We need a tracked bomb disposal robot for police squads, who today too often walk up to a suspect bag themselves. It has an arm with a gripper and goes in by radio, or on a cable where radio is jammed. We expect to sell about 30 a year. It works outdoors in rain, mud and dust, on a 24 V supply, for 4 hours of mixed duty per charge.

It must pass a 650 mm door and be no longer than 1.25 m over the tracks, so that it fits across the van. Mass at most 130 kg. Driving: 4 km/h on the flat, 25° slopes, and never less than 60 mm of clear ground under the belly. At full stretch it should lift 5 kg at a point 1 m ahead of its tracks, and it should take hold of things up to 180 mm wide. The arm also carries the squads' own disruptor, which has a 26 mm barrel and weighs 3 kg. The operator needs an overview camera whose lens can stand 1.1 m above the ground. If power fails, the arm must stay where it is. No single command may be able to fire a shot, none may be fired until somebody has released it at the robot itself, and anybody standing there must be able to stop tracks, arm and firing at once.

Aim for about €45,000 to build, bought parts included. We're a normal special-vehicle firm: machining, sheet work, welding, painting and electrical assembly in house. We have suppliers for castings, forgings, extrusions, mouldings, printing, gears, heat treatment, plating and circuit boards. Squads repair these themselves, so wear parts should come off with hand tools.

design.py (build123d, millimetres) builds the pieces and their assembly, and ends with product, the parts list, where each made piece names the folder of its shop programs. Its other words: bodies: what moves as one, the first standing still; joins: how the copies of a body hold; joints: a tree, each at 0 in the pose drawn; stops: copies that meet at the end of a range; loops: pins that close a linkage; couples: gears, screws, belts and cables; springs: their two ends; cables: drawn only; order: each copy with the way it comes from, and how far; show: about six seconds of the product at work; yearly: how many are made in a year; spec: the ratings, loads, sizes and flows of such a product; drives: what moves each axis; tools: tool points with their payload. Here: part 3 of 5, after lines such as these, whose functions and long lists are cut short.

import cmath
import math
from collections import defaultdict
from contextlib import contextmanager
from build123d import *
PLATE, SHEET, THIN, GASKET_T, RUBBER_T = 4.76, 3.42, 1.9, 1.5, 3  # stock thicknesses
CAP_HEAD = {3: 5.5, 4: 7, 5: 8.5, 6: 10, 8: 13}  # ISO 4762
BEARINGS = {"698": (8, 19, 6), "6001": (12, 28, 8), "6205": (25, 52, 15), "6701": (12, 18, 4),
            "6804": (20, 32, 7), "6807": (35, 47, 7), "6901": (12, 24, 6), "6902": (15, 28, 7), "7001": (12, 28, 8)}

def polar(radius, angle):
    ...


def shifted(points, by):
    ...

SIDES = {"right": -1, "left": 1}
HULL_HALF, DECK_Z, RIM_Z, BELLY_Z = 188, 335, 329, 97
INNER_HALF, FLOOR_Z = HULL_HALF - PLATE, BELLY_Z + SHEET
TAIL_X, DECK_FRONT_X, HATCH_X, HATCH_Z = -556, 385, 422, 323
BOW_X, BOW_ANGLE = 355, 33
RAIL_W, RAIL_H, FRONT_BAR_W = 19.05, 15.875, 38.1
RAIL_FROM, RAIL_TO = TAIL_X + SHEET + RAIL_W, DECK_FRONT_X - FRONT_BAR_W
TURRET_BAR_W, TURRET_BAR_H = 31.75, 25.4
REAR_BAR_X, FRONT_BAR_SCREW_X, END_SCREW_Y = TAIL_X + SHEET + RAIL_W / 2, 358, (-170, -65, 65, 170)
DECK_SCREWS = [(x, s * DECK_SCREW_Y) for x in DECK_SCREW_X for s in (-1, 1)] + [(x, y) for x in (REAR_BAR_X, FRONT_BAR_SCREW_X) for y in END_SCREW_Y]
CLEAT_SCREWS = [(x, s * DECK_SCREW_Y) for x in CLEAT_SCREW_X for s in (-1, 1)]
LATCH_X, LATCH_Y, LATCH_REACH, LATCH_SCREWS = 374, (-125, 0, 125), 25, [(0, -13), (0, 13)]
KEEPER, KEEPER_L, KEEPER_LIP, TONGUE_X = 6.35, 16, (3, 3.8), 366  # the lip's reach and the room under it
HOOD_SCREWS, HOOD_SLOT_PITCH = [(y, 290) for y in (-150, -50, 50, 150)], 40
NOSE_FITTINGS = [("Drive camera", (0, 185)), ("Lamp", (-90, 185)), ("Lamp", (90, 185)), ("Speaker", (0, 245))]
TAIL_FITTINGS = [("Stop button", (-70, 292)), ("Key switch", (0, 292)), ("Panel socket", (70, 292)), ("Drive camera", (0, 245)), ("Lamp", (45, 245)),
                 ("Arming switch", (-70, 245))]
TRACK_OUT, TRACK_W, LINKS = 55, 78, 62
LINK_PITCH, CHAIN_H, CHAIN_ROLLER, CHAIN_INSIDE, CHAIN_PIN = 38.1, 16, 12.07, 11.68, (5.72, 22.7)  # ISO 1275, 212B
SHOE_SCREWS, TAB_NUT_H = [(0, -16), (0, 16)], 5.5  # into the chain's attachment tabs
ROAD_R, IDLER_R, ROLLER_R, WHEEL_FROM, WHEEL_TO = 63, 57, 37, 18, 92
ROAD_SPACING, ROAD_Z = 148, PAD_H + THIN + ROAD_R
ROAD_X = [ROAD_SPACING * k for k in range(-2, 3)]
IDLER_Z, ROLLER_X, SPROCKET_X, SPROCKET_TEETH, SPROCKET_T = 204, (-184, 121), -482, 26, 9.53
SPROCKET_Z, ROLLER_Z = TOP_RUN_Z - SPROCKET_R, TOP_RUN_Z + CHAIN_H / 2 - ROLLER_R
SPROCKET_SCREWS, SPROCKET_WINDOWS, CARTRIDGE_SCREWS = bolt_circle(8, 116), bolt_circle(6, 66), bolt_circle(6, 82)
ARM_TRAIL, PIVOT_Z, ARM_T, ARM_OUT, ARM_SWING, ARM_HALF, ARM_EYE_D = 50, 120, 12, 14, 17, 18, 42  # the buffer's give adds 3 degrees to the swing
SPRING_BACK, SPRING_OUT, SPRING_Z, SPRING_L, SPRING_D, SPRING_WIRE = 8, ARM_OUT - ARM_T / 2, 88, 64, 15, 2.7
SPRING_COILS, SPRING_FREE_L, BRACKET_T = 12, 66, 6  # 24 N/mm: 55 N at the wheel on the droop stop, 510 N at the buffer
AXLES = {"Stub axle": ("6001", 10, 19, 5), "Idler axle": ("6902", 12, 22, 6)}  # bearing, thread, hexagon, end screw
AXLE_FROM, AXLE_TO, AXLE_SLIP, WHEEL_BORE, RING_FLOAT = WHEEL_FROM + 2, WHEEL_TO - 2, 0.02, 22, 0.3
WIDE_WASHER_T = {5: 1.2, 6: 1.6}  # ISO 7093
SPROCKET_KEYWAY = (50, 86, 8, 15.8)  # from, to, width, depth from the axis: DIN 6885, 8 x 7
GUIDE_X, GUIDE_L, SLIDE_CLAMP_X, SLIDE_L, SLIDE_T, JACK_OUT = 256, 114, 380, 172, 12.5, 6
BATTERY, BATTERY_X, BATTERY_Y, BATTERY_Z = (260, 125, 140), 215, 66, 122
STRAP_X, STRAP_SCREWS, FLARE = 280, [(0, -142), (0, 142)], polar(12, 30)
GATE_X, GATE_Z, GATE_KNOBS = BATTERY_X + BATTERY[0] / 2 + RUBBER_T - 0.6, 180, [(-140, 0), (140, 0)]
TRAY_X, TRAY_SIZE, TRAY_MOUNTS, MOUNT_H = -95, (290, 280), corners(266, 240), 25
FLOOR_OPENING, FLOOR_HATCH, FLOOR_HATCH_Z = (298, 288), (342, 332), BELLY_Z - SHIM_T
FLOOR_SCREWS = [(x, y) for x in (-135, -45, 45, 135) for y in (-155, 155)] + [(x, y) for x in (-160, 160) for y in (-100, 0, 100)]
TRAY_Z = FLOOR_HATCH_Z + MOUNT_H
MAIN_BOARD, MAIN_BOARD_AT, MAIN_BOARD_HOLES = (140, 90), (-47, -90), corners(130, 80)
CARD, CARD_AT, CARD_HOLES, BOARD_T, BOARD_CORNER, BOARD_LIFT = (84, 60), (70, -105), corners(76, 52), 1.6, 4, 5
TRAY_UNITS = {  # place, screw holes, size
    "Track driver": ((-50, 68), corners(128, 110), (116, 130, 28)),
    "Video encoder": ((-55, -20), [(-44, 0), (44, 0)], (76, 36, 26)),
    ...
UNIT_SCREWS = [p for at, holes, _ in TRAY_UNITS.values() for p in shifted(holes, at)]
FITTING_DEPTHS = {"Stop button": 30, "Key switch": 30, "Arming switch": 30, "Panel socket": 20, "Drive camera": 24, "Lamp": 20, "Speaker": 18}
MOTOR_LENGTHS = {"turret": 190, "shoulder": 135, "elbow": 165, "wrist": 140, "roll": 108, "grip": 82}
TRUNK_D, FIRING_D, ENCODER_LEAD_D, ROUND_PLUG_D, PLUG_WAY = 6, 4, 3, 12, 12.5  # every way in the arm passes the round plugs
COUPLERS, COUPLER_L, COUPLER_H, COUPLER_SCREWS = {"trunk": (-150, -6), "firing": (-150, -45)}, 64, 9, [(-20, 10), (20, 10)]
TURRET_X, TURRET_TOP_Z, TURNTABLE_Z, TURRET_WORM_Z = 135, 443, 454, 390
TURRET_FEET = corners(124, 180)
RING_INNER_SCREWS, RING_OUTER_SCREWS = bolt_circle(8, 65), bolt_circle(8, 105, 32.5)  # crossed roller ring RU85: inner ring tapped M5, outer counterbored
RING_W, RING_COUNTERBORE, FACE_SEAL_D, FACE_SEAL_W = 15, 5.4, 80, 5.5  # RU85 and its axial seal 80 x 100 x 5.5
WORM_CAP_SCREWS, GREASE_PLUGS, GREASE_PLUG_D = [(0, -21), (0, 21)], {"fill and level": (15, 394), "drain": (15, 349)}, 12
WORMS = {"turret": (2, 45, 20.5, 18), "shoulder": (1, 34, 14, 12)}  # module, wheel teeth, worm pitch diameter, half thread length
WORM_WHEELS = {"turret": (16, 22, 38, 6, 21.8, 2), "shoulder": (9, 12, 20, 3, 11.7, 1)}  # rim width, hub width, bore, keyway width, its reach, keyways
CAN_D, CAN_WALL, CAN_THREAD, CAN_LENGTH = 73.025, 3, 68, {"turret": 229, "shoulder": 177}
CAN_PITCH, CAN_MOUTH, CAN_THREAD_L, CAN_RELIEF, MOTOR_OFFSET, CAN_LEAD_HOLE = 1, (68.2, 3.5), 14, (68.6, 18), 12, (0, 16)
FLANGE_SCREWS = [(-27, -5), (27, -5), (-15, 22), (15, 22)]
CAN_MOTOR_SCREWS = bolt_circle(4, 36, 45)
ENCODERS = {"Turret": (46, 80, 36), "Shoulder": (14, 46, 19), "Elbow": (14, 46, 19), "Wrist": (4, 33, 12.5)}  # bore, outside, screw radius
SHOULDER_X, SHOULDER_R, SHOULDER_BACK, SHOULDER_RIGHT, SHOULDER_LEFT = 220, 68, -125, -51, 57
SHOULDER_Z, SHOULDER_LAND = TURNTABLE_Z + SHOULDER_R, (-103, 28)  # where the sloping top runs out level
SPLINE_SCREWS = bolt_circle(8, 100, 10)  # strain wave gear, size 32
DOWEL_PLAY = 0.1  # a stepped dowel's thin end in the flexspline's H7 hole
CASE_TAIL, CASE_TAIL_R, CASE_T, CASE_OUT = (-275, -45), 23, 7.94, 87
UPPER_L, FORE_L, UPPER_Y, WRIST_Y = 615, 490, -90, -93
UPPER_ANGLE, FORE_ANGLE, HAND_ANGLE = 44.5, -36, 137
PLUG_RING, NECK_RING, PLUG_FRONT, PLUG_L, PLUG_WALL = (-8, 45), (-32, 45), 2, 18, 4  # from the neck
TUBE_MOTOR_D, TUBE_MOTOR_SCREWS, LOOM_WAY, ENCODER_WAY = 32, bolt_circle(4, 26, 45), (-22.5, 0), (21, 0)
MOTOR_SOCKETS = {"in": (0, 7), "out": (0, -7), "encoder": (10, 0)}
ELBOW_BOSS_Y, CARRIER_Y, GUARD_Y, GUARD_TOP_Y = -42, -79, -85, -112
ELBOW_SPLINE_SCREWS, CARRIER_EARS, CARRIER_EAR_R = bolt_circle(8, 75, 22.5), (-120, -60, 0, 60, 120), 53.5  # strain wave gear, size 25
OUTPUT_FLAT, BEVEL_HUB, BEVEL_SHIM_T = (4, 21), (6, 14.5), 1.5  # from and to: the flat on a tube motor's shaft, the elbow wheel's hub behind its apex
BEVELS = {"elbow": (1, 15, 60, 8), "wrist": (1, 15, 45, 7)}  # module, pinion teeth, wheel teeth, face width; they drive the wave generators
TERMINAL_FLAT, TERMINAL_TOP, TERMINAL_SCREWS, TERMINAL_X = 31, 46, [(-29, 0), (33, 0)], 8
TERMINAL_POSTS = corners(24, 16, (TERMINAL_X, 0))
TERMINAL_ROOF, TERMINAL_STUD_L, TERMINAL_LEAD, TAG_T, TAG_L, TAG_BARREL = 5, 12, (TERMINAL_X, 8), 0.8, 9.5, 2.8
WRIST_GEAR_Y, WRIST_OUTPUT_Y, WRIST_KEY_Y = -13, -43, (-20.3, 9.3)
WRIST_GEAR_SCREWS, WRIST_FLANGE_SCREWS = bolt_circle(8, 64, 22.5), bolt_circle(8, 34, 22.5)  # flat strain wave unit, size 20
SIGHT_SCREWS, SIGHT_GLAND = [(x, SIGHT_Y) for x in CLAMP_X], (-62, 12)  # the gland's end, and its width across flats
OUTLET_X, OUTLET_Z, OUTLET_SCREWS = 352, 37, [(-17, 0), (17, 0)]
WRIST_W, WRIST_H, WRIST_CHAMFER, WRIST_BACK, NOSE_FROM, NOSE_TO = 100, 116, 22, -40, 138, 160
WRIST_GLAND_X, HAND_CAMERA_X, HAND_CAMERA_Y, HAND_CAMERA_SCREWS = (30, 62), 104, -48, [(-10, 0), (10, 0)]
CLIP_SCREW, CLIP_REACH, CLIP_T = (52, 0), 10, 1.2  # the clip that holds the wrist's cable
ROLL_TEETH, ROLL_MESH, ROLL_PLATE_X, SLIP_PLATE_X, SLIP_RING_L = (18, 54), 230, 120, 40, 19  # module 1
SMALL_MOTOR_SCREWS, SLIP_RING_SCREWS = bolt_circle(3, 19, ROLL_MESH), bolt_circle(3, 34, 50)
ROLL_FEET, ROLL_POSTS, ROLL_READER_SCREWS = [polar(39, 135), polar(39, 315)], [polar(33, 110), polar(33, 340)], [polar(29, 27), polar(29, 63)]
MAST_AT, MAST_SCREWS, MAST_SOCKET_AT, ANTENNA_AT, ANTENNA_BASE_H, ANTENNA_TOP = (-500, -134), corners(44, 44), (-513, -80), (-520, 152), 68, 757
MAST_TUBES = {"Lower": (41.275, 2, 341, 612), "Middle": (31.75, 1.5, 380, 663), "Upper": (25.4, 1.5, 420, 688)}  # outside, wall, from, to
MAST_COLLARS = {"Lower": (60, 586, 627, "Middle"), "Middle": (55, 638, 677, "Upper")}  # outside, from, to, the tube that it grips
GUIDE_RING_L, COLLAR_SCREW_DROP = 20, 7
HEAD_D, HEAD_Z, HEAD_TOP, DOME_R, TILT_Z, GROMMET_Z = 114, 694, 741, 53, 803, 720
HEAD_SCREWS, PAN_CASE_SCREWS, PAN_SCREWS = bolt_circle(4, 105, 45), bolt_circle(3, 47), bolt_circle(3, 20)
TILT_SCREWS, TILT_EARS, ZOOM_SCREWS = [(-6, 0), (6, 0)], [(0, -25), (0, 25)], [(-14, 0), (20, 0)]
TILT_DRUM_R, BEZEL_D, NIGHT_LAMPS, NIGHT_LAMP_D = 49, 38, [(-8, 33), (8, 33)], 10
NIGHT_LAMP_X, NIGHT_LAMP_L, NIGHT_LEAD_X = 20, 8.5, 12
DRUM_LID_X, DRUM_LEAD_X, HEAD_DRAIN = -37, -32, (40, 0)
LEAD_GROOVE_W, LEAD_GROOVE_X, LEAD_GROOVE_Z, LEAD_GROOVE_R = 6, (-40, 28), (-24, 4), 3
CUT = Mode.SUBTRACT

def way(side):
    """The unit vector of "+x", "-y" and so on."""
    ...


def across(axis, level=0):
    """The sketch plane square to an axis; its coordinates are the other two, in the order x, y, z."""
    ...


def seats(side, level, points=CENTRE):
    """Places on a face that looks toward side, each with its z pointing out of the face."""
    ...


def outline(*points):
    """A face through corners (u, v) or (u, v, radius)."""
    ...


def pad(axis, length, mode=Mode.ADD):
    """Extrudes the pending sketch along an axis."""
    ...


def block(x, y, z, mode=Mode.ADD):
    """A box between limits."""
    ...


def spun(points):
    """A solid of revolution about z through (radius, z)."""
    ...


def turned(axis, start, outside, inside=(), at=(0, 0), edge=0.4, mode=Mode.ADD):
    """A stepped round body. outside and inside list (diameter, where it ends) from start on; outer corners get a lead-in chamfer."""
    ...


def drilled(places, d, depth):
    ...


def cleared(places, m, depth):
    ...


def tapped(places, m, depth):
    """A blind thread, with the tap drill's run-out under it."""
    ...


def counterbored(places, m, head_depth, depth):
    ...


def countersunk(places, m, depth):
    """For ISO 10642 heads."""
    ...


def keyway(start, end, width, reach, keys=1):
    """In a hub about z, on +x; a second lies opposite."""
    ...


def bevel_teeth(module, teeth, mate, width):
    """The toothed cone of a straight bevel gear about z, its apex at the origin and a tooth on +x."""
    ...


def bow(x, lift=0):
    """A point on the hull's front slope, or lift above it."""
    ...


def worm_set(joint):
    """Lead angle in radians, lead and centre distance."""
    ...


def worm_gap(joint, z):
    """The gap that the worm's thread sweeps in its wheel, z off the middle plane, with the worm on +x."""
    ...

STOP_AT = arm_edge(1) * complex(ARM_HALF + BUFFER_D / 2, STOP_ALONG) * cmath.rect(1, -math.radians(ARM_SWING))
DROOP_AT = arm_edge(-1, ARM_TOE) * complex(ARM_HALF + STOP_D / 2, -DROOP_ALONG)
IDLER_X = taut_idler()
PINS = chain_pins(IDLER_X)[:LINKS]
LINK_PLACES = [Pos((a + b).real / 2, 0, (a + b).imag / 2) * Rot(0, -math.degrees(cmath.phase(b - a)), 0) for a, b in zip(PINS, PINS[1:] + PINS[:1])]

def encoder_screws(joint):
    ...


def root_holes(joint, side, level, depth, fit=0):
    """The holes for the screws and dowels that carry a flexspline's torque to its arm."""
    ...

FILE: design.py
def make_mast_tube(stage):
    d, wall, start, end = MAST_TUBES[stage]
    with BuildPart() as part:
        turned("z", start, [(d, end)], [(d - 2 * wall, end)], edge=0)
    return part.part


def make_lower_mast_tube():
    return make_mast_tube("Lower")


def make_middle_mast_tube():
    return make_mast_tube("Middle")


def make_upper_mast_tube():
    return make_mast_tube("Upper")


def make_mast_collar(stage):
    d, start, end, gripped = MAST_COLLARS[stage]
    own = MAST_TUBES[stage]
    with BuildPart() as part:
        turned("z", start, [(d, end)], [(round(own[0] + 0.12, 1), own[3]), (MAST_TUBES[gripped][0] + 0.15, end)], edge=1)
        drilled(seats("+y", d / 2, [(0, end - COLLAR_SCREW_DROP)]), 6, d / 2)  # M6
    return part.part


def make_lower_mast_collar():
    return make_mast_collar("Lower")


def make_middle_mast_collar():
    return make_mast_collar("Middle")


def make_guide_ring(stage, inside_of):
    """Bonded to a tube's foot: it guides it and stops it under the collar."""
    d, _, start, _ = MAST_TUBES[stage]
    outer, wall, _, _ = MAST_TUBES[inside_of]
    with BuildPart() as part:
        turned("z", start, [(round(outer - 2 * wall - 0.3, 1), start + GUIDE_RING_L)], [(d + 0.1, start + GUIDE_RING_L)], edge=0.3)
    return part.part


def make_middle_guide_ring():
    return make_guide_ring("Middle", "Lower")


def make_upper_guide_ring():
    return make_guide_ring("Upper", "Middle")


def make_head_plate():
    with BuildPart() as part:
        turned("z", HEAD_Z - 22, [(22.3, HEAD_Z - 6), (HEAD_D, HEAD_Z)], edge=0.8)
        cleared(seats("+z", HEAD_Z, HEAD_SCREWS), 4, 6)
        drilled(seats("+z", HEAD_Z, [HEAD_DRAIN]), 3, 6)
    return part.part


def make_head_base():
    with BuildPart() as part:
        turned("z", HEAD_Z, [(HEAD_D, HEAD_TOP)], [(96, HEAD_TOP - 5), (37, HEAD_TOP)], edge=0.5)  # seat for the pan seal
        tapped(seats("-z", HEAD_Z, HEAD_SCREWS), 4, 8)
        drilled(seats("-x", -HEAD_D / 2, [(0, GROMMET_Z)]), 9, 12)
        countersunk(seats("+z", HEAD_TOP, PAN_CASE_SCREWS), 3, 5)
    return part.part


def make_dome():
    """Two cheeks and a back, round the tilt drum."""
    foot = HEAD_TOP + 1
    with BuildPart() as part:
        with BuildSketch(Plane.XZ):
            add(outline((4.5, foot), (HEAD_D / 2, foot), (HEAD_D / 2, foot + 4), (DOME_R, foot + 10, 12), (DOME_R, TILT_Z + DOME_R, DOME_R - 0.5), (0, TILT_Z + DOME_R), (0, TILT_Z), (4.5, TILT_Z)))
        revolve(axis=Axis.Z)
        block((-20, 60), (-28, 28), (foot + 6, TILT_Z + 60), CUT)
        turned("y", -28, [(84, 28)], at=(0, TILT_Z), edge=0, mode=CUT)
        add(Pos(0, 0, TILT_Z) * drum_blank(0.5), mode=CUT)
        cleared(seats("-z", foot, PAN_SCREWS), 3, 6)
        counterbored(seats("+y", 54, shifted(TILT_SCREWS, (0, TILT_Z))), 3, 20, 26)
        drilled(seats("-y", -54, [(0, TILT_Z)]), 6.2, 26)
    return part.part


def drum_blank(play=0):
    """The tilt drum's barrel, about y."""
    half, radius = 27.5 + play, TILT_DRUM_R + play
    rim = math.sqrt(radius ** 2 - half ** 2)
    edges = [Edge.make_three_point_arc((rim, -half), (radius, 0), (rim, half)), *Wire.make_polygon([(rim, half), (0, half), (0, -half), (rim, -half)], close=False).edges()]
    return Solid.revolve(Face(Wire(edges)), 360, Axis.Y)


def night_lamp_seats():
    """The floors of the lamps' bores, above the camera's window and parallel to its lens."""
    return seats("+x", NIGHT_LAMP_X, NIGHT_LAMPS)


def lead_groove():
    """Runs under the camera's room and up the lid, so that it faces the dome's grommet at every tilt."""
    (back, front), (floor, top) = LEAD_GROOVE_X, LEAD_GROOVE_Z
    with BuildPart() as groove:
        with BuildSketch(across("y", -LEAD_GROOVE_W / 2)):
            add(outline((front, -60), (front, floor), (back, floor, LEAD_GROOVE_R), (back, top), (-60, top), (-60, -60)))
        pad("y", LEAD_GROOVE_W)
    return groove.part


def make_tilt_drum():
    with BuildPart() as part:
        add(drum_blank())
        turned("x", 40, [(BEZEL_D, TILT_DRUM_R + 0.5)], edge=1)
        block((-60, 38), (-14, 14.3), (-20.3, 20.3), CUT)
        block((-60, DRUM_LID_X), (-17, 17), (-23, 23), CUT)
        add(lead_groove(), mode=CUT)
        drilled(seats("+z", -20, [(DRUM_LEAD_X, 0)]), 3.4, 5)  # the lead is potted here
        drilled(seats("+x", 50), 22, 14)
        drilled(seats("+x", 50), 28.4, 7)
        drilled(seats("+x", TILT_DRUM_R, NIGHT_LAMPS), NIGHT_LAMP_D + 0.3, TILT_DRUM_R - NIGHT_LAMP_X)
        for y, z in NIGHT_LAMPS:  # their leads drop into the camera's room
            block((NIGHT_LEAD_X - 2, NIGHT_LAMP_X + 1), (y - 1.5, y + 1.5), (0, z + 1.5), CUT)
        with BuildSketch(across("y", 27.5)):
            Circle(18.4)
            SlotOverall(60, 10, rotation=90)
        pad("-y", 11, CUT)
        drilled(seats("+y", 16.5, TILT_EARS), 2.2, 10)
        drilled(seats("+y", 16.5), 8, 3)
        counterbored(seats("-y", -27.5, ZOOM_SCREWS), 3, 7.5, 14)
        drilled(seats("-y", -27.5), 6.3, 9)
    return part.part


def make_drum_lid():
    """Shuts the camera's room, in a bead of silicone."""
    with BuildPart() as part:
        add(drum_blank())
        block((-60, DRUM_LID_X), (-16.7, 16.7), (-22.7, 22.7), Mode.INTERSECT)
        add(lead_groove(), mode=CUT)
    return part.part


# ---------------------------------------------------------------- bought parts
def hex_socket(top, flats, depth):
    with BuildSketch(across("z", top)) as socket:
        RegularPolygon(flats / 2, 6, major_radius=False)
    extrude(socket.sketch, amount=-depth, mode=CUT)


def hexagon(start, flats, height):
    with BuildSketch(across("z", start)) as face:
        RegularPolygon(flats / 2, 6, major_radius=False)
    extrude(face.sketch, amount=height)


def make_cap_screw(m, length):
    with BuildPart() as part:
        turned("z", -length, [(m, 0), (CAP_HEAD[m], m)], edge=0)
        hex_socket(m, {3: 2.5, 4: 3, 5: 4, 6: 5, 8: 6}[m], 0.55 * m)
    return part.part


def make_button_screw(m, length):
    head = {3: 5.7, 4: 7.6, 5: 9.5, 6: 10.5}[m] / 2
    with BuildPart() as part:
        add(spun([(0, -length), (m / 2, -length), (m / 2, 0), (head, 0), (head, 0.08 * m), (0.9 * head, 0.22 * m), (0.45 * head, 0.55 * m), (0, 0.55 * m)]))
        hex_socket(0.55 * m, {3: 2, 4: 2.5, 5: 3, 6: 4}[m], 0.33 * m)
    return part.part


def make_countersunk_screw(m, length):
    with BuildPart() as part:
        add(spun([(0, -length), (m / 2, -length), (m / 2, -0.62 * m), (1.12 * m, 0), (0, 0)]))
        hex_socket(0, {3: 2, 4: 2.5, 5: 3, 6: 4, 8: 5}[m], 0.44 * m)
    return part.part


def make_set_screw(m, length):
    with BuildPart() as part:
        turned("z", -length, [(m, 0)], edge=0.6)
        hex_socket(0, m / 2, m / 2)
    return part.part


def make_round(start, outside, inside=()):
    """A plain stepped standard part about z: washer, bush, pin, spacer, seal, circlip, window."""
    with BuildPart() as part:
        turned("z", start, outside, inside, edge=0)
    return part.part


def make_ring(bore, outside, width):
    return make_round(0, [(outside, width)], [(bore, width)])


def make_stepped_pin(d, shank, length):
    """Its shank is pressed in; its thin end has play."""
    with BuildPart() as part:
        turned("z", 0, [(d, shank), (d - DOWEL_PLAY, length)])
    return part.part


def make_circlip(groove, outside, thickness):
    """With a lug for the pliers on each side of its gap."""
    lug = 0.77 * (outside - groove)
    with BuildPart() as part:
        with BuildSketch():
            Circle(outside / 2)
            RectangleRounded(groove / 2 + lug, 3 + 2 * lug, 2, align=(Align.MIN, Align.CENTER))
            Circle(groove / 2, mode=CUT)
            Rectangle(outside, 3, align=(Align.MIN, Align.CENTER), mode=CUT)
            with Locations([((groove + lug) / 2 - 0.3, s * (3 + lug) / 2) for s in (-1, 1)]):
                Circle(1, mode=CUT)
        pad("z", thickness)
    return part.part


def make_e_clip():
    with BuildPart() as part:
        turned("z", 0, [(18.5, 1.1)], [(9, 1.1)], edge=0)
        block((0, 10), (-3.8, 3.8), (0, 1.1), CUT)
    return part.part


def make_suspension_spring():
    return make_ring(SPRING_D - 2 * SPRING_WIRE, SPRING_D, SPRING_L)


def make_nut(m, flats, height):
    with BuildPart() as part:
        hexagon(0, flats, height)
        drilled(seats("+z", height), m, height)
    return part.part


def make_bearing_ring(code, ring):
    bore, outside, width = BEARINGS[code]
    split = bore + 0.32 * (outside - bore)
    return make_ring(bore, split, width) if ring == "inner" else make_ring(split + 0.1, outside, width)


def make_key(width, height, length):
    with BuildPart() as part:
        with BuildSketch():
            SlotOverall(length, width)
        pad("z", height)
    return part.part


def make_o_ring(bore, cord):
    with BuildPart() as part:
        Torus((bore + cord) / 2, cord / 2)
    return part.part


def make_face_seal():
    """A rubber lip in a steel cup; the lip runs on z = 0."""
    bore, top = FACE_SEAL_D / 2 - 0.1, FACE_SEAL_W
    with BuildPart() as part:
        add(spun([(bore, top), (50, top), (50, 1), (49.2, 1), (49.2, 4.7), (44, 4.7), (44, 2.8), (46.5, -0.4), (45.5, -0.4), (42.5, 1.5), (bore, 1.5)]))
    return part.part


def make_grommet(bore, hole, wall):
    return make_round(-wall, [(1.1 * hole, 0), (hole + 5, 4)], [(bore, 4)])


def make_worm_wheel(joint):
    """Throated, so that it bears on the worm along a line; its middle plane is z = 0, with a tooth on +x."""
    module, teeth, d, _ = WORMS[joint]
    rim, width, bore, key_width, key_to, keys = WORM_WHEELS[joint]
    centres = worm_set(joint)[2]
    gap = Solid.make_loft([worm_gap(joint, (rim + 0.4) * k / 6) for k in range(-3, 4)])
    with BuildPart() as part:
        turned("z", -width / 2, [(1.45 * bore, -rim / 2), (2 * centres - d + 3 * module, rim / 2), (1.45 * bore, width / 2)], [(bore, width / 2)], edge=0)
        Torus(centres, d / 2 - module, mode=CUT)
        add([gap.rotate(Axis.Z, 360 * (k + 0.5) / teeth) for k in range(teeth)], mode=CUT)
        keyway(-width / 2, width / 2, key_width, key_to, keys)
    return part.part


def shoe_seats(level):
    """The screws of all the shoes of a track, at this height over the shoes' inner faces."""
    return [link * place for link in LINK_PLACES for place in seats("-z", level - CHAIN_H / 2, SHOE_SCREWS)]


def make_track_chain():
    """Side plates, each with a bent tab and its nut, rollers, pins and the connecting link, all drawn as one solid."""
    with BuildPart() as tab:
        block((-9, 9), (CHAIN_INSIDE / 2 + 1, 20.4), (0, 1.8))
        turned("z", 0, [(7.5, TAB_NUT_H)], at=SHOE_SCREWS[1], edge=0)
        drilled(seats("-z", 0, SHOE_SCREWS[1:]), 4, TAB_NUT_H)
    with BuildPart() as part:
        with BuildSketch() as plates:
            for a, b in zip(PINS, PINS[1:] + PINS[:1]):
                with Locations(((a + b).real / 2, (a + b).imag / 2)):
                    Rectangle(LINK_PITCH - 4, CHAIN_H, rotation=math.degrees(cmath.phase(b - a)))
            with Locations([(p.real, p.imag) for p in PINS]):
                Circle(CHAIN_H / 2 - 0.3)
        for s in (-1, 1):
            extrude(across("y", s * CHAIN_INSIDE / 2) * plates.sketch, 4, dir=(0, s, 0))
        for d, length in ((CHAIN_ROLLER, CHAIN_INSIDE + 2), CHAIN_PIN):
            roller = Solid.make_cylinder(d / 2, length, across("y", length / 2))
            add([Pos(p.real, 0, p.imag) * roller for p in PINS])
        add([link * Pos(0, 0, -CHAIN_H / 2) * Rot(0, 0, turn) * tab.part for link in LINK_PLACES for turn in (0, 180)])
    return part.part


def make_track_motor():
    """Right-angle gearbox about z, its flange on z = 0; motor, brake and encoder along +x."""
    with BuildPart() as part:
        turned("z", -80, [(96, 0)], edge=2)
        turned("x", 30, [(70, 100), (78, 215), (70, 262)], at=(0, -40), edge=2)
        turned("z", -76, [(46.1, -7.9), (40.1, 0)], edge=0, mode=CUT)
        drilled(seats("+z", 0, CARTRIDGE_SCREWS), 6, 14)
    return part.part


def make_track_motor_output():
    with BuildPart() as part:
        turned("z", -75.9, [(46, -8), (40, 0)], [(25, 0)], edge=0)
        keyway(-76, 0, *SPROCKET_KEYWAY[2:])
    return part.part


def make_motor(d, length, pilot, shaft, screws, m):
    """A round gearmotor behind z = 0, with its brake and encoder on the tail."""
    with BuildPart() as part:
        turned("z", -length, [(d - 4, -0.78 * length), (d - 2, -0.35 * length), (d, 0), (pilot - 0.05, 2)], edge=0)
        drilled(seats("+z", 2), shaft + 0.1, 10.1)
        drilled(seats("+z", 0, screws), m, 2 * m + 1)
    return part.part


def make_pinned_output(d, length, pin_at):
    with BuildPart() as part:
        turned("z", -8, [(d - 0.03, length)], edge=0)
        turned("x", -5.5, [(3.15, 5.5)], at=(0, pin_at), edge=0)
    return part.part


def make_tube_motor(joint):
    """Its driver lies in the tail, with a socket for the trunk to come in and one for it to go on."""
    length = MOTOR_LENGTHS[joint]
    motor = make_motor(TUBE_MOTOR_D, length, 16, 6, TUBE_MOTOR_SCREWS, 3)
    with BuildPart() as part:
        add(motor)
        for name in ("in", "out"):
            turned("z", -length - 8, [(ROUND_PLUG_D, -length)], [(9, -length)], at=MOTOR_SOCKETS[name], edge=0)
    return part.part


def make_flat_output():
    """A 6 mm output shaft with a flat for the pinion."""
    with BuildPart() as part:
        turned("z", -8, [(5.97, OUTPUT_FLAT[1])], edge=0)
        block((2.48, 4), (-4, 4), OUTPUT_FLAT, CUT)
    return part.part


def make_keyed_output():
    with BuildPart() as part:
        turned("z", -8, [(5.95, 17)], edge=0)
        block((0, 3.8), (-1, 1), (5, 17))
    return part.part


def make_bevel_pinion(joint, neck):
    """Its hub stops on the end of the motor shaft's flat, which sets its mounting distance."""
    module, teeth, mate, width = BEVELS[joint]
    back = -(neck + PLUG_FRONT - PLUG_WALL + OUTPUT_FLAT[0])
    with BuildPart() as part:
        bevel_teeth(module, teeth, mate, width)
        turned("z", module * mate / 2, [(12, back)], edge=0)
        with BuildSketch():
            Circle(3)
            with Locations((5.5, 0)):
                Rectangle(6, 6, mode=CUT)
        pad("z", back, CUT)
    return part.part


def make_bevel_wheel(joint, bore, front, back):
    """The keyway lies on -x, away from the mesh."""
    module, mate, teeth, width = BEVELS[joint]
    with BuildPart() as part:
        bevel_teeth(module, teeth, mate, width)
        turned("z", front, [(bore + 10, back)], edge=0)
        drilled(seats("+z", back), bore, back)
        block((-bore / 2 - 1.7, 0), (-1.5, 1.5), (0, back), CUT)
    return part.part


def make_roller_ring_inner():
    with BuildPart() as part:
        turned("z", 0, [(84, RING_W)], [(55, RING_W)], edge=0)
        drilled(seats("-z", 0, RING_INNER_SCREWS), 5, RING_W)
    return part.part


def make_roller_ring_outer():
    with BuildPart() as part:
        turned("z", 0, [(120, RING_W)], [(84.1, RING_W)], edge=0)
        counterbored(seats("+z", RING_W, RING_OUTER_SCREWS), 5, RING_COUNTERBORE, RING_W)
    return part.part


def make_circular_spline():
    with BuildPart() as part:
        turned("y", -11, [(85.96, -7), (110, 13)], [(82.2, 13)], edge=0)
        cleared(seats("+y", 13, SPLINE_SCREWS), 5, 20)
    return part.part


def make_flexspline():
    with BuildPart() as part:
        turned("y", -31, [(52, -30), (82, 13)], [(26, -29), (80.4, 13)], edge=0)
        turned("y", -30, [(52, -25)], [(26, -25)], edge=0)
        root_holes("shoulder", "+y", -25, 6)
    return part.part


def make_wave_generator():
    with BuildPart() as part:
        turned("y", -1, [(80.2, 12), (32, 13)], [(20, 13)], edge=0)
        block((-1.5, 1.5), (-1, 13), (-11.7, 0), CUT)
    return part.part


def make_elbow_circular_spline():
    with BuildPart() as part:
        turned("y", CARRIER_Y, [(85, -65)], [(64.2, -65)], edge=0)
        drilled(seats("-y", CARRIER_Y, ELBOW_SPLINE_SCREWS), 4, 14)
    return part.part


def make_elbow_flexspline():
    boss = ELBOW_BOSS_Y
    with BuildPart() as part:
        turned("y", CARRIER_Y + 0.5, [(64, boss - 1), (40, boss)], [(62.6, boss - 2), (20, boss)], edge=0)
        turned("y", boss - 5, [(40, boss - 1)], [(20, boss - 1)], edge=0)
        root_holes("elbow", "+y", boss, 5)
    return part.part


def make_keyed_generator(d, bore, start, end):
    with BuildPart() as part:
        turned("y", start, [(d, end)], [(bore, end)], edge=0)
        block((0, bore / 2 + 1.7), (start, end), (-1.5, 1.5), CUT)
    return part.part


def make_wrist_reducer():
    """Circular spline and the output bearing's outer ring."""
    face = WRIST_OUTPUT_Y + 0.6
    with BuildPart() as part:
        turned("y", face, [(70, WRIST_GEAR_Y)], [(46.1, -32), (52.2, WRIST_GEAR_Y - 2), (48, WRIST_GEAR_Y)], edge=0)
        turned("y", face, [(72, face + 3.4)], [(57, face + 3.4)], edge=0, mode=CUT)
        cleared(seats("+y", WRIST_GEAR_Y, WRIST_GEAR_SCREWS), 3, 30)
    return part.part


def make_wrist_reducer_output():
    """Flexspline and output flange."""
    with BuildPart() as part:
        turned("y", WRIST_OUTPUT_Y, [(46, -31.9), (52, WRIST_GEAR_Y - 2.5)], [(20, WRIST_OUTPUT_Y + 4), (16, -30), (50.8, WRIST_GEAR_Y - 2.5)], edge=0)
        drilled(seats("-y", WRIST_OUTPUT_Y, WRIST_FLANGE_SCREWS), 5, 10.5)
    return part.part


def make_roll_reader():
    """The reading head beside the spindle's magnet ring."""
    with BuildPart() as part:
        with BuildSketch(across("x", ROLL_PLATE_X)):
            with Locations(polar(26, 45)):
                RectangleRounded(14, 27, 2, rotation=45)
            Circle(21.7, mode=CUT)
        pad("-x", 6)
        counterbored(seats("-x", ROLL_PLATE_X - 6, ROLL_READER_SCREWS), 3, 2, 6)
    return part.part


def make_coupler():
    """A mated pair of round plugs in its holder."""
    with BuildPart() as part:
        block((-25, 25), (-6, 14), (0, 2))
        block((-12, 12), (-4, 4), (0, COUPLER_H))
        turned("x", -COUPLER_L / 2, [(ROUND_PLUG_D, COUPLER_L / 2)], at=(0, COUPLER_H), edge=1.5)
        cleared(seats("+z", 2, COUPLER_SCREWS), 3, 2)
    return part.part


def make_encoder_stator(joint):
    bore, outside, _ = ENCODERS[joint]
    with BuildPart() as part:
        turned("z", 0, [(outside, 6)], [(bore + 8.4, 6)], edge=0)
        counterbored(seats("+z", 6, encoder_screws(joint)), 3, 3.2, 6)
    return part.part


def make_encoder_rotor(joint):
    bore = ENCODERS[joint][0]
    return make_round(0, [(bore + 4, 0.5), (bore + 8, 6)], [(bore + 0.1, 6)])


def make_slip_ring_stator():
    with BuildPart() as part:
        turned("x", -SLIP_RING_L, [(22, 0), (42, 4)], [(0, -10), (10.1, 4)], edge=0)
        drilled(seats("+x", 4, SLIP_RING_SCREWS), 3, 4)
    return part.part


def make_slip_ring_rotor():
    with BuildPart() as part:
        turned("x", -9.9, [(10, 6), (27.85, 11)], edge=0)
    return part.part


def make_standoff(m, flats, length):
    with BuildPart() as part:
        hexagon(0, flats, length)
        turned("z", -6, [(m, 0)], edge=0)
        drilled(seats("+z", length), m, 10)
    return part.part


def make_gland():
    with BuildPart() as part:
        add(spun([(3.3, -12), (6, -12), (6, 5.5), (8.3, 5.5), (8.3, 16), (6, 22), (3.3, 22)]))
        hexagon(0, 15, 3.5)
        drilled(seats("+z", 4), 6.6, 5)
    return part.part


def make_ring_tag():
    """The crimp barrel lies along +x."""
    with BuildPart() as part:
        turned("z", 0, [(8, TAG_T)], [(4.3, TAG_T)], edge=0)
        block((3, 6), (-1, 1), (0, TAG_T))
        turned("x", 5.5, [(TAG_BARREL, TAG_L)], at=(0, TAG_BARREL / 2 + 0.1), edge=0)
    return part.part


def make_cable_clip():
    """A P-clip, drawn shut; its screw stands at the origin, and the cable runs along y."""
    eye = (CLIP_REACH, TRUNK_D / 2 + CLIP_T)
    with BuildPart() as part:
        with BuildSketch(across("y", -5)):
            add(outline((-5, 0), (CLIP_REACH, 0), (CLIP_REACH, 2 * CLIP_T), (-5, 2 * CLIP_T)))
            with Locations(eye):
                Circle(eye[1])
                Circle(TRUNK_D / 2, mode=CUT)
        pad("y", 10)
        cleared(seats("+z", 2 * CLIP_T), 4, 2 * CLIP_T)
    return part.part


def make_grease_plug():
    with BuildPart() as part:
        turned("z", -12, [(GREASE_PLUG_D, 0), (17, 3)], edge=0)
        hex_socket(3, 6, 7)
    return part.part


def make_battery():
    with BuildPart() as part:
        with BuildSketch():
            RectangleRounded(*BATTERY[:2], 6)
        pad("z", BATTERY[2])
        block((BATTERY[0] / 2, BATTERY[0] / 2 + 14), (-18, 18), (100, 120))  # keyed two-pole socket
        with BuildSketch(across("z", 126)):  # handle
            with Locations((BATTERY[0] / 2, 0)):
                RectangleRounded(60, 108, 10)
                RectangleRounded(48, 96, 4, mode=CUT)
        pad("z", 10)
    return part.part


def make_tray_unit(name):
    """A boxed unit on a 3 mm foot."""
    _, holes, (length, width, height) = TRAY_UNITS[name]
    with BuildPart() as part:
        with BuildSketch():
            RectangleRounded(max(length, 2 * holes[-1][0] + 10), max(width, 2 * holes[-1][1] + 10), 3)
        pad("z", 3)
        with BuildSketch():
            RectangleRounded(length, width, 3)
        pad("z", height)
        cleared(seats("+z", 3, holes), 4, 3)
    return part.part


def make_fitting(name, head, recess=()):
    """A fitting with an M22 x 1.5 neck, for a panel hole."""
    return make_round(-FITTING_DEPTHS[name], [(21, -14), (22, 0), *head], recess)


def make_latch():
    """Base, lever and hook, drawn shut."""
    hook, hatch = LATCH_REACH + KEEPER_LIP[0] + 0.3, HATCH_Z - RIM_Z
    bar = hatch + KEEPER_LIP[1]
    with BuildPart() as part:
        block((-9, 9), (-18, 18), (0, 2))
        with BuildSketch(across("y", -8)):
            add(outline((-9, 1), (9, 1), (13, 9, 2), (2, 15, 10), (-26, 11, 1), (-26, 8), (-11, 8)))
        pad("y", 16)
        with BuildSketch(across("y", -6)):
            add(outline((8, 6), (hook, 1), (hook, bar), (LATCH_REACH, bar, 1.8), (LATCH_REACH, hatch + 0.3), (hook + 3, hatch + 0.3), (hook + 3, 3.5, 3), (8, 9)))
        pad("y", 12)
        cleared(seats("+z", 2, LATCH_SCREWS), 4, 2)
    return part.part


def make_star_knob():
    with BuildPart() as part:
        turned("z", -14, [(6, 6), (13, 18)], edge=0)
        with BuildSketch(across("z", 18)):
            Circle(15)
            with PolarLocations(17.5, 6):
                Circle(5, mode=CUT)
        pad("z", 10)
    return part.part


def make_sight_camera():
    """Its body flares into the lamp ring, and its lead leaves by a gland."""
    height = 26
    with BuildPart() as part:
        add(seats("+x", 0, [(0, height)])[0] * spun([(0, -50), (21, -50, 6), (21, 4, 12), (26, 18, 12), (26, 40, 2), (21, 40), (21, 34), (0, 34)]))
        turned("x", SIGHT_GLAND[0], [(10, -50)], at=(0, height), edge=2)
        with BuildSketch(across("x", -50)):
            with Locations((0, height)):
                RegularPolygon(SIGHT_GLAND[1] / 2, 6, major_radius=False)
        pad("-x", 7)
        block((-12, 12), (-10, 10), (0, 10))
        drilled(seats("-z", 0), 6, 8)
    return part.part


def make_hand_camera():
    """A pencil camera on its foot, set aside and toed in so that it sees the pads past the palm plates."""
    with BuildPart() as part:
        block((-14, 14), (-8, 8), (0, 3))
        block((-5, 5), (HAND_CAMERA_Y - 4, 6), (0, 12))
        add(Pos(0, HAND_CAMERA_Y, 19) * Rot(0, 0, 10) * Rot(0, 98, 0) * spun([(0, -10), (11, -10), (11, 56), (9, 56), (9, 52), (0, 52)]))
        cleared(seats("+z", 3, HAND_CAMERA_SCREWS), 3, 3)
    return part.part


def make_arm_socket():
    """A right-angle socket on the forearm."""
    with BuildPart() as part:
        block((-22, 22), (-12, 12), (0, 3))
        block((-12, 12), (-12, 12), (0, 32))
        drilled(seats("+x", 12, [(0, 20)]), 14, 8)
        cleared(seats("+z", 3, OUTLET_SCREWS), 3, 3)
    return part.part


def ribbed(radius, start, pitch, count, depth):
    """A run of round-going ribs, as points of a turned profile."""
    return [(radius - sunk, start + pitch * (k + share)) for k in range(count) for sunk, share in ((depth, 0), (0, 0.3), (0, 0.7))] + [(radius - depth, start + pitch * count)]


def make_plug():
    """Release sleeve and back shell have grip ribs; the boot tapers to the cable."""
    with BuildPart() as part:
        add(spun([(0, -8), (7, -8), (7, 0), *ribbed(11, 0, 4, 4, 0.8), *ribbed(9, 16, 6, 3, 0.8), (8, 42, 2), (5.5, 45), (4.5, 62), (0, 62)]))
    return part.part


def make_antenna_base():
    """A coned foot, a close-wound spring, and a ferrule for the whip."""
    with BuildPart() as part:
        add(spun([(0, -18), (7, -18), (7, -14), (8, -14), (8, 0), (16, 0), (16, 9), (10, 16), (8, 16), (8, 24), *ribbed(8, 24, 3, 12, 1), (8, 60), (8, ANTENNA_BASE_H), (0, ANTENNA_BASE_H)]))
        drilled(seats("+z", ANTENNA_BASE_H), 8, 12)
    return part.part


def make_pan_actuator():
    with BuildPart() as part:
        turned("z", -30, [(54, 0)], [(10, -10.1), (30.1, 0)], edge=0)
        drilled(seats("+z", 0, PAN_CASE_SCREWS), 3, 7)
    return part.part


def make_pan_actuator_output():
    with BuildPart() as part:
        turned("z", -10, [(30, 6)], [(10, 6)], edge=0)
        drilled(seats("+z", 6, PAN_SCREWS), 3, 6)
    return part.part


def make_tilt_actuator():
    with BuildPart() as part:
        with BuildSketch():
            SlotOverall(59, 9, rotation=90)
        pad("z", 2)
        turned("z", 0, [(36, 10.5)], [(0, 3.9), (20.1, 10.5)], edge=0)
        drilled(seats("+z", 2, TILT_EARS), 3.2, 2)
    return part.part


def make_tilt_actuator_output():
    with BuildPart() as part:
        turned("z", 4, [(20, 11.5)], edge=0)
        drilled(seats("+z", 11.5, TILT_SCREWS), 3, 6)
    return part.part


def make_zoom_camera():
    with BuildPart() as part:
        block((-28, 37.5), (-14, 14), (-20, 20))
        turned("x", 37, [(20, 42)], edge=0)
        drilled(seats("-y", -14, ZOOM_SCREWS), 3, 6)
    return part.part


# ---------------------------------------------------------------- where each copy sits, and the order of assembly
PLACES, BODIES, JOINS, JOINTS, COUPLES, LOOPS, STOPS, SPRINGS, DRIVES = defaultdict(list), {"hull": []}, [], [], [], [], [], [], []
BENCHES = [[]]  # the steps of the product, then of each group being built aside
# Screws, pivot pins and stub axles are of class 10.9 under black zinc flake, and go in with thread locker, which also seals them.
# Faces that carry torque go together dry. The seams of lids, caps and tubes get a non-setting sealant, which isn't drawn or listed as a join
SCREW_KINDS = {"Cap": "ISO4762", "Button": "ISO7380", "Countersunk": "ISO10642", "Set": "ISO4026"}

HULL = Location()

TURRET, SHOULDER, MAST = Pos(TURRET_X, 0, 0), Pos(SHOULDER_X, 0, SHOULDER_Z), Pos(*MAST_AT, 0)
UPPER = SHOULDER * Rot(0, -UPPER_ANGLE, 0)
DRUM = UPPER * Pos(UPPER_L, 0, 0)
FORE = DRUM * Rot(0, UPPER_ANGLE - FORE_ANGLE, 0)
HEAD = FORE * Pos(FORE_L, 0, 0)
WRIST = HEAD * Rot(0, FORE_ANGLE - HAND_ANGLE, 0)
HAND = WRIST * Pos(0, WRIST_Y, 0)
TRAY = Pos(TRAY_X, 0, TRAY_Z + SHEET)
COUPLER_PLACES = {name: SHOULDER * seats("+y", SHOULDER_LEFT + CASE_T, [at])[0] * Rot(0, 0, 180) for name, at in COUPLERS.items()}
WRIST_CARD = HAND * seats("+x", WRIST_BACK)[0] * Rot(0, 0, 90)
CABLE_CLIP = HAND * seats("-z", -WRIST_H / 2, [CLIP_SCREW])[0]
TAG_SEATS = [Plane((x, y, TERMINAL_TOP - TERMINAL_ROOF), (TERMINAL_X - x, -0.8 * y, 0), (0, 0, -1)).location for x, y in TERMINAL_POSTS]


def point(frame, *p):
    return [round(v, 4) for v in (frame * Pos(*p or (0, 0, 0))).position]


def toward(frame, side="+z"):
    local = way(side) if isinstance(side, str) else Vector(side).normalized()
    return [round(v, 7) for v in (frame * Pos(local)).position - frame.position]


def seat(frame, side, level, at=(0, 0)):
    return frame * seats(side, level, [at])[0]


def copy(name, body, place):
    PLACES[name].append(place)
    BODIES.setdefault(body, []).append(f"{name}-{len(PLACES[name])}")
    return BODIES[body][-1]


def step(copies, source, travel, **more):
    BENCHES[-1].append({"put": list(copies), "from": source, "travel": travel, **more} if BENCHES[-1] else {"put": list(copies)})


def put(name, body, place, side="+z", travel=40, **joins):
    """One copy, brought in from that side of its own frame; joins name what it is pressed, welded or glued to."""
    new = copy(name, body, place)
    step([new], toward(place, side), travel)
    for kind, others in joins.items():
        join(kind, new, *([others] if isinstance(others, str) else others))
    return new


def join(kind, one, *others):
    JOINS.extend([one, other, kind] for other in others)


def several(name, body, frame, places, travel=10):
    new = [copy(name, body, frame * place) for place in places]
    lots = defaultdict(list)
    for one, place in zip(new, places):
        lots[tuple(toward(frame * place))].append(one)
    for source, lot in lots.items():
        step(lot, list(source), travel)
    return new


def screws(size, body, frame, places):
    kind, thread = size.split()
    return several(f"{kind} screw {thread}", body, frame, places, float(thread.split("x")[1]) + 2)


def unit(names, bodies, place, side="+z", travel=40, turned_to=None):
    """The two parts of a bought unit go in together; the second may stand turned."""
    new = [copy(*part) for part in zip(names, bodies, (place, turned_to or place))]
    step(new, toward(place, side), travel)
    return new


def bearing(code, shaft_body, housing_body, place, side="+z", travel=30):
    return unit([f"Bearing {code} inner ring", f"Bearing {code} outer ring"], [shaft_body, housing_body], place, side, travel)


def pressed(rings, shaft, housing):
    """Shafts that turn are k5, and drawn at their nominal size; rings in metal also get retaining compound."""
    join("press", rings[0], shaft)
    join("press", rings[1], housing)


@contextmanager
def aside(name, source, travel, **more):
    """A group that is built on the bench and then brought in."""
    BENCHES.append([])
    yield
    steps = BENCHES.pop()
    BENCHES[-1] += [{"group": name, "steps": steps}, {"put": ["@" + name], "from": source, "travel": travel, **more}]


def hinge(name, on, moves, frame, axis="+z", **more):
    JOINTS.append({"name": name, "type": "hinge", "on": on, "moves": moves, "at": point(frame), "axis": toward(frame, axis), **more})


def drive(joint, by, rated, peak, speed, brake=True):
    DRIVES.append({"joint": joint, "by": by, "rated": rated, "peak": peak, "speed": speed, "brake": brake})


def encoder(joint, fixed, moving, place, travel):
    """Returns the rotor, which is bonded to the joint's shaft."""
    _, rotor = unit([f"{joint} encoder stator", f"{joint} encoder rotor"], [fixed, moving], place, "+z", travel)
    screws("Cap M3x8", fixed, place, seats("+z", 2.8, encoder_screws(joint)))
    return rotor


def board(name, body, place, holes):
    several("Board spacer", body, place, seats("+z", 0, holes))
    put(name, body, place * Pos(0, 0, BOARD_LIFT))
    screws("Cap M3x10", body, place, seats("+z", BOARD_LIFT + BOARD_T, holes))


def panel_fitting(name, place, wall, nut="Panel nut"):
    """Each fitting brings its own face seal."""
    fitting = put(name, "hull", place, travel=45)
    put(nut, "hull", place * Pos(0, 0, -wall) * Rot(180, 0, 0), travel=32)
    return fitting


def outside(s, x, z):
    """On the right (-1) or left (1) side plate: x forward, z outward."""
    return seat(HULL, "+y" if s > 0 else "-y", s * HULL_HALF, (x, z))


def weld_hull():
    """TIG welded in a jig, dressed flush under the gaskets, then tapped and coated. Returns each swing arm's bump and droop stop."""
    belly, plates, rails, bump_stops = put("Belly", "hull", HULL), [], [], {}
    join("press", belly, *several("Clinch nut M5", "hull", Pos(TRAY_X, 0, 0), seats("+z", FLOOR_Z, FLOOR_SCREWS)))
    with aside("battery tray", [0, 0, 1], 250):
        tray = put("Battery tray", "hull", Pos(BATTERY_X, 0, 0))
        join("press", tray, *several("Clinch nut M4", "hull", Pos(STRAP_X, 0, 0), seats("-z", BATTERY_Z - THIN, STRAP_SCREWS)))
        put("Battery guide", "hull", Pos(BATTERY_X, 0, BATTERY_Z + KEEPER / 2), weld=tray)
        for x, y in [(BATTERY_X - BATTERY[0] / 2, s * BATTERY_Y) for s in (-1, 1)] + [(GATE_X, y) for y, _ in GATE_KNOBS]:
            put("Battery post", "hull", Pos(x - RAIL_W / 2, y, 0), weld=tray)
    join("weld", tray, belly)
    for name, s in SIDES.items():
        with aside(f"{name} side", [0, s, 0], 60):
            plate = put("Side plate", "hull", Pos(0, s * (HULL_HALF - PLATE / 2) + PLATE / 2, 0) * Rot(90, 0, 0), weld=belly)
            for x in ROAD_X:  # their plug welds are dressed flush before the axle rail covers them
                bump_stops[s, x] = [put("Bump stop", "hull", outside(s, x + ARM_TRAIL + at.real, PIVOT_Z + at.imag), weld=plate) for at in (STOP_AT, DROOP_AT)]
            y = s * (INNER_HALF - RAIL_W / 2)
            put("Axle rail", "hull", Pos(0, y, PIVOT_Z), (0, -s, 0), weld=plate)
            rails.append(put("Deck rail", "hull", Pos(0, y, RIM_Z - RAIL_H / 2) * Rot(90 - 90 * s, 0, 0), "-y", weld=plate))
            put("Idler guide", "hull", outside(s, GUIDE_X, IDLER_Z), weld=plate)
            for x in ROLLER_X:
                put("Roller boss", "hull", outside(s, x, ROLLER_Z), weld=plate)
            for x in ROAD_X:
                put("Spring bracket", "hull", outside(s, x - SPRING_BACK, SPRING_Z + SPRING_L) * Rot(0, 0, 90 + 90 * s), weld=plate)
            plates.append(plate)
    put("Rear bar", "hull", Pos(REAR_BAR_X, 0, RIM_Z - RAIL_H / 2), weld=[belly, *plates])
    put("Front bar", "hull", Pos(RAIL_TO + FRONT_BAR_W / 2, 0, RIM_Z - RAIL_H / 2), weld=plates)
    for x, _ in TURRET_FEET[::2]:
        put("Turret bar", "hull", Pos(TURRET_X + x, 0, DECK_Z - PLATE - TURRET_BAR_H / 2), weld=rails)
    return bump_stops


def fit_track_drive(name, s):
    body, fixed = f"{name} sprocket", outside(s, SPROCKET_X, SPROCKET_Z)
    seated = min(PINS, key=lambda p: p.real) - complex(SPROCKET_X, SPROCKET_Z)
    turning = fixed * Rot(0, 0, -s * math.degrees(cmath.phase(seated)))
    with aside(f"{name} cartridge", toward(fixed), 100):
        cartridge = put("Drive cartridge", "hull", fixed)
        rings = [bearing("6205", body, "hull", fixed * Pos(0, 0, -22), "-z"), bearing("6205", body, "hull", fixed * Pos(0, 0, 22))]
        put("Sprocket seal", "hull", fixed * Pos(0, 0, 38), press=cartridge)
        shaft = put("Sprocket shaft", body, turning, travel=130)
        put("Circlip 25", body, fixed * Pos(0, 0, -23.25), "-z", 60, snap=shaft)
        for out in (-55, 68):
            put("Key 8x7x28", body, seat(turning, "+x", 8.5, (0, out)) * Rot(0, 0, 90), travel=10, press=shaft)
        for pair in rings:
            pressed(pair, shaft, cartridge)
    put("Motor spacer", "hull", fixed, "-z", 78)
    motor = unit(["Track motor", "Track motor output"], ["hull", body], fixed * Pos(0, 0, -26), "-z", 58, turning * Pos(0, 0, -26))
    screws("Cap M6x45", "hull", fixed, seats("+z", 8, CARTRIDGE_SCREWS))
    with aside(body, toward(fixed), 50):
        put("Sprocket hub", body, turning)
        ring = put("Sprocket ring", body, turning * Pos(0, 0, TRACK_OUT - SPROCKET_T / 2), "-z")
        screws("Cap M6x20", body, turning, seats("+z", 70, SPROCKET_SCREWS))
    put("Shaft washer", body, turning * Pos(0, 0, 86))
    screws("Cap M8x20", body, turning, seats("+z", 90))
    hinge(f"{name} track", "hull", body, Pos(point(fixed, 0, 0, TRACK_OUT)), "+y")
    drive(f"{name} track", motor, 29, 70, 900)
    return ring


def fit_wheel(piece, body, carrier, frame, on="Stub axle", spacer="Wheel spacer"):
    """The bearings are pressed in by a flat dolly over both rings, the second until it meets the spacer; the wheel then slides on by hand."""
    code, _, _, m = AXLES[on]
    put(on, carrier, frame, travel=20)
    with aside(body, toward(frame), 80):
        wheel = put(piece, body, frame)
        _, near = bearing(code, carrier, body, frame * Pos(0, 0, AXLE_FROM), "-z")
        put(spacer, carrier, frame, travel=70)
        _, far = bearing(code, carrier, body, frame * Pos(0, 0, AXLE_TO - BEARINGS[code][2]))
        join("press", wheel, near, far)
    put(f"Wide washer M{m}", carrier, frame * Pos(0, 0, AXLE_TO), travel=10)
    screws(f"Cap M{m}x12", carrier, frame, seats("+z", AXLE_TO + WIDE_WASHER_T[m]))
    hinge(body, carrier, body, Pos(point(frame, 0, 0, TRACK_OUT)), "+y")
    return wheel


def fit_running_gear(name, s, bump_stops):
    sprocket = fit_track_drive(name, s)
    for n, x in enumerate(ROAD_X[::-1], 1):
        body, pivot, y = f"{name} swing arm {n}", outside(s, x + ARM_TRAIL, PIVOT_Z), s * (HULL_HALF + SPRING_OUT)
        foot, (bump, droop) = Pos(x - SPRING_BACK, y, SPRING_Z), bump_stops[s, x]
        buffer = put("Buffer", "hull", outside(s, x + ARM_TRAIL + STOP_AT.real, PIVOT_Z + STOP_AT.imag), travel=20, press=bump)
        screws("Cap M5x22", "hull", foot, seats("-z", SPRING_L - 10))
        put("Nut M5", "hull", foot * Pos(0, 0, SPRING_L + BRACKET_T), travel=12)
        put("Seat washer", "hull", pivot, travel=20)
        with aside(body, [0, 0, -1], 70):
            arm = put("Swing arm", body, Pos(x + ARM_TRAIL, y, PIVOT_Z) * Rot(90, 0, 0))
            join("press", arm, *several("Pivot bush", body, pivot, seats("-z", ARM_OUT - ARM_T) + seats("+z", ARM_OUT)))
            screws("Cap M5x6", body, foot, seats("+z", 0))
            spring = put("Suspension spring", "hull", foot, travel=10)
        put("Pivot pin", "hull", pivot, travel=45)
        hinge(body, "hull", body, Pos(x + ARM_TRAIL, y, PIVOT_Z), "+y", range=[0, ARM_SWING])
        STOPS.extend({"joint": body, "at": angle, "between": [arm, stop]} for angle, stop in ((0, droop), (ARM_SWING, buffer)))
        SPRINGS.append({"copy": spring, "from": [body, point(foot)], "to": ["hull", point(foot, 0, 0, SPRING_L)]})
        fit_wheel("Road wheel", f"{name} road wheel {n}", body, outside(s, x, ROAD_Z))
    for n, x in enumerate(ROLLER_X, 1):
        fit_wheel("Upper roller", f"{name} roller {n}", "hull", outside(s, x, ROLLER_Z))
    idler, clamp = outside(s, IDLER_X, IDLER_Z), outside(s, SLIDE_CLAMP_X, IDLER_Z)
    put("Idler slide", "hull", idler, "+x", 110)
    screws("Set M6x45", "hull", idler, seats("-x", -SLIDE_L - 45, [(0, JACK_OUT)]))
    put("Wide washer M6", "hull", clamp * Pos(0, 0, SLIDE_T))
    screws("Cap M6x30", "hull", clamp, seats("+z", SLIDE_T + WIDE_WASHER_T[6]))
    put("Nut M6", "hull", seat(clamp, "-z", -PLATE), travel=15)
    wheel = fit_wheel("Idler", f"{name} idler", "hull", idler, "Idler axle", "Idler spacer")
    track = Pos(0, s * (HULL_HALF + TRACK_OUT), 0)
    chain = copy("Track chain", "hull", track)  # wrapped on bare and closed by its connecting link; the shoes go on as it is turned round
    BENCHES[-1].append({"put": [chain], "in_place": "wound"})
    for n, link in enumerate(LINK_PLACES, 1):
        place = track * link * Pos(0, 0, -CHAIN_H / 2)
        with aside(f"{name} shoe {n}", toward(place, "-z"), 18):
            shoe = put("Track shoe", "hull", place)
            put("Track pad", "hull", place * Pos(0, 0, -THIN), "-z", 5, overmould=shoe)
    screws("Button M4x8", "hull", track, shoe_seats(-THIN))
    COUPLES.append({"follows": f"{name} idler", "drive": f"{name} track", "between": [wheel, sprocket], "belt": chain})


def drive_ahead(angle):
    """Both sprockets turn by this angle; road wheels and rollers don't touch the chain, and roll freely on the shoes."""
    travel = angle / 360 * SPROCKET_TEETH / 2 * LINK_PITCH
    rolling = {f"{name} {kind} {n}": round(math.degrees(travel / radius)) for name in SIDES
               for kind, places, radius in (("road wheel", ROAD_X, ROAD_R), ("roller", ROLLER_X, ROLLER_R)) for n in range(1, len(places) + 1)}
    return {**{f"{name} track": angle for name in SIDES}, **rolling}


def fit_electrics():
    for name, at in TAIL_FITTINGS:
        panel_fitting(name, seat(HULL, "-x", TAIL_X, at), SHEET)
    put("Battery strap", "hull", Pos(STRAP_X, 0, BATTERY_Z), travel=220)
    screws("Cap M4x8", "hull", Pos(STRAP_X, 0, BATTERY_Z), seats("+z", THIN, STRAP_SCREWS))
    for s in (-1, 1):
        put("Battery", "hull", Pos(BATTERY_X, s * BATTERY_Y, BATTERY_Z), "+x", 450)
    gate = seat(HULL, "+x", GATE_X, (0, GATE_Z))
    with aside("battery gate", [1, 0, 0], 180):
        bar = put("Battery gate", "hull", gate)
        put("Gate pad", "hull", gate * Pos(0, 0, -RUBBER_T), "-z", glue=bar)
    several("Star knob", "hull", gate, seats("+z", PLATE - 6, GATE_KNOBS), 25)


def close_floor():
    """Last of all, when the arm's leads have been plugged in."""
    hatch = Pos(TRAY_X, 0, FLOOR_HATCH_Z)
    with aside("floor hatch", [0, 0, -1], 92):
        put("Floor hatch", "hull", hatch)
        put("Floor gasket", "hull", hatch)
        several("Gasket shim", "hull", hatch, seats("+z", 0, FLOOR_SCREWS))
        several("Rubber mount", "hull", hatch, seats("+z", 0, TRAY_MOUNTS))
        screws("Button M5x10", "hull", hatch, seats("-z", -SHEET, TRAY_MOUNTS))
        with aside("electronics", [0, 0, 1], 40):
            tray = put("Electronics tray", "hull", Pos(TRAY_X, 0, TRAY_Z))
            join("press", tray, *several("Clinch nut M4", "hull", TRAY, seats("-z", -SHEET, UNIT_SCREWS)))
            board("Main board", "hull", TRAY * Pos(*MAIN_BOARD_AT), MAIN_BOARD_HOLES)
            board("Driver card", "hull", TRAY * Pos(*CARD_AT), CARD_HOLES)
            for name, (at, _, _) in TRAY_UNITS.items():
                put(name, "hull", TRAY * Pos(*at))
            screws("Cap M4x10", "hull", TRAY, seats("+z", 3, UNIT_SCREWS))
        screws("Button M5x10", "hull", TRAY, seats("+z", 0, TRAY_MOUNTS))
    screws("Button M5x12", "hull", hatch, seats("-z", -SHEET, FLOOR_SCREWS))


def close_hull():
    put("Deck gasket", "hull", Pos(0, 0, RIM_Z))
    several("Gasket shim", "hull", HULL, seats("+z", RIM_Z, DECK_SCREWS + CLEAT_SCREWS))
    with aside("deck", [0, 0, 1], 60):
        deck = put("Deck", "hull", Pos(0, 0, DECK_Z))
        join("press", deck, *several("Clinch nut M6", "hull", MAST, seats("-z", DECK_Z - PLATE, MAST_SCREWS)))
        socket = panel_fitting("Panel socket", Pos(*MAST_SOCKET_AT, DECK_Z), PLATE)
        panel_fitting("Antenna base", Pos(*ANTENNA_AT, DECK_Z), PLATE, "Antenna nut")
    screws("Countersunk M5x16", "hull", HULL, seats("+z", DECK_Z, DECK_SCREWS))
    put("Antenna", "hull", Pos(*ANTENNA_AT, DECK_Z + ANTENNA_BASE_H))
    put("Plug", "hull", Pos(*MAST_SOCKET_AT, DECK_Z + 18), press=socket)  # it latches, and lets go when its sleeve is pulled
    with aside("nose", toward(Rot(0, -BOW_ANGLE, 0), "+x"), 150):
        hatch = put("Nose hatch", "hull", HULL)
        for y in LATCH_Y:
            put("Latch keeper", "hull", Pos(LATCH_X + LATCH_REACH, y, HATCH_Z), weld=hatch)
        for y in LATCH_Y[::2]:
            lip = Pos(DECK_FRONT_X, y, bow(DECK_FRONT_X)[1]) * Rot(0, -BOW_ANGLE, 0)
            put("Keeper", "hull", lip * Pos(KEEPER / 2, 0, SHEET - KEEPER / 2), "-z", weld=hatch)
        put("Hatch seal", "hull", HULL, (-1, 0, 0), 80, glue=hatch)
        for name, at in NOSE_FITTINGS:
            panel_fitting(name, seat(HULL, "+x", HATCH_X, at), SHEET)
        with aside("hood", [1, 0, 0], 60):
            hood = put("Nose hood", "hull", HULL)
            join("press", hood, *several("Clinch nut M4", "hull", HULL, seats("+x", HATCH_X + THIN, HOOD_SCREWS), 4))
        screws("Cap M4x8", "hull", HULL, seats("-x", HATCH_X - SHEET, HOOD_SCREWS))
    for y in LATCH_Y:
        BENCHES[-1].append({"put": [copy("Latch", "hull", Pos(LATCH_X, y, RIM_Z))], "path": [[KEEPER_LIP[0] + 0.5, 0, 0], [0, 0, 30]]})
        screws("Button M4x10", "hull", Pos(LATCH_X, y, RIM_Z), seats("+z", 2, LATCH_SCREWS))


def fit_worm_drive(joint, fixed, housing, worm_place, flange, code, bath=False):
    """The rear bearing is pressed onto the worm on the bench. The worm is screwed into mesh as a sleeve pushes the outer ring home.

    The motor on its flange follows. A grease bath is sealed off from the can at shaft and lead.
    """
    title, body = joint.title(), f"{joint} worm"
    axis = flange * Pos(0, -MOTOR_OFFSET)
    with aside(body, toward(worm_place), 165, lead=worm_set(joint)[1], at=point(worm_place)):
        worm = put(f"{title} worm", body, worm_place)
        pressed(bearing(code, body, fixed, axis * Pos(0, 0, -6)), worm, housing)
    with aside(f"{joint} motor", toward(flange), 30):
        plate = put("Motor flange", fixed, flange)
        if bath:
            put("Worm seal", fixed, axis * Pos(0, 0, 2.5), "-z", 10, press=plate)
            put("Flange grommet", fixed, seat(flange, "-z", 0, CAN_LEAD_HOLE), travel=15, press=plate)
        put("Can O-ring", fixed, flange * Pos(0, 0, 7.5), travel=15)
        face = axis * Pos(0, 0, 18) * Rot(180, 0, 0)
        motor = unit([f"{title} motor", f"{title} motor output"], [fixed, body], face, "-z", 30, Plane(face.position, toward(worm_place, "+x"), toward(face)).location)
        screws("Cap M3x20", fixed, axis, seats("-z", 4, CAN_MOTOR_SCREWS))
    screws("Cap M4x25", fixed, flange, seats("+z", 18, FLANGE_SCREWS))
    hinge(body, fixed, body, worm_place)
    return worm, motor


def fit_can(joint, body, flange):
    with aside(f"{joint} can", toward(flange), CAN_LENGTH[joint]):
        can = put(f"{joint.title()} can", body, flange * Pos(0, 0, 6))
        put("Can cap", body, flange * Pos(0, 0, 6 + CAN_LENGTH[joint]), glue=can)


def fit_roller_ring(fixed, moving, ring, turned_to=None):
    unit(["Roller ring outer", "Roller ring inner"], [fixed, moving], ring, turned_to=turned_to)
    screws("Cap M5x20", fixed, ring, seats("+z", RING_W - RING_COUNTERBORE, RING_OUTER_SCREWS))
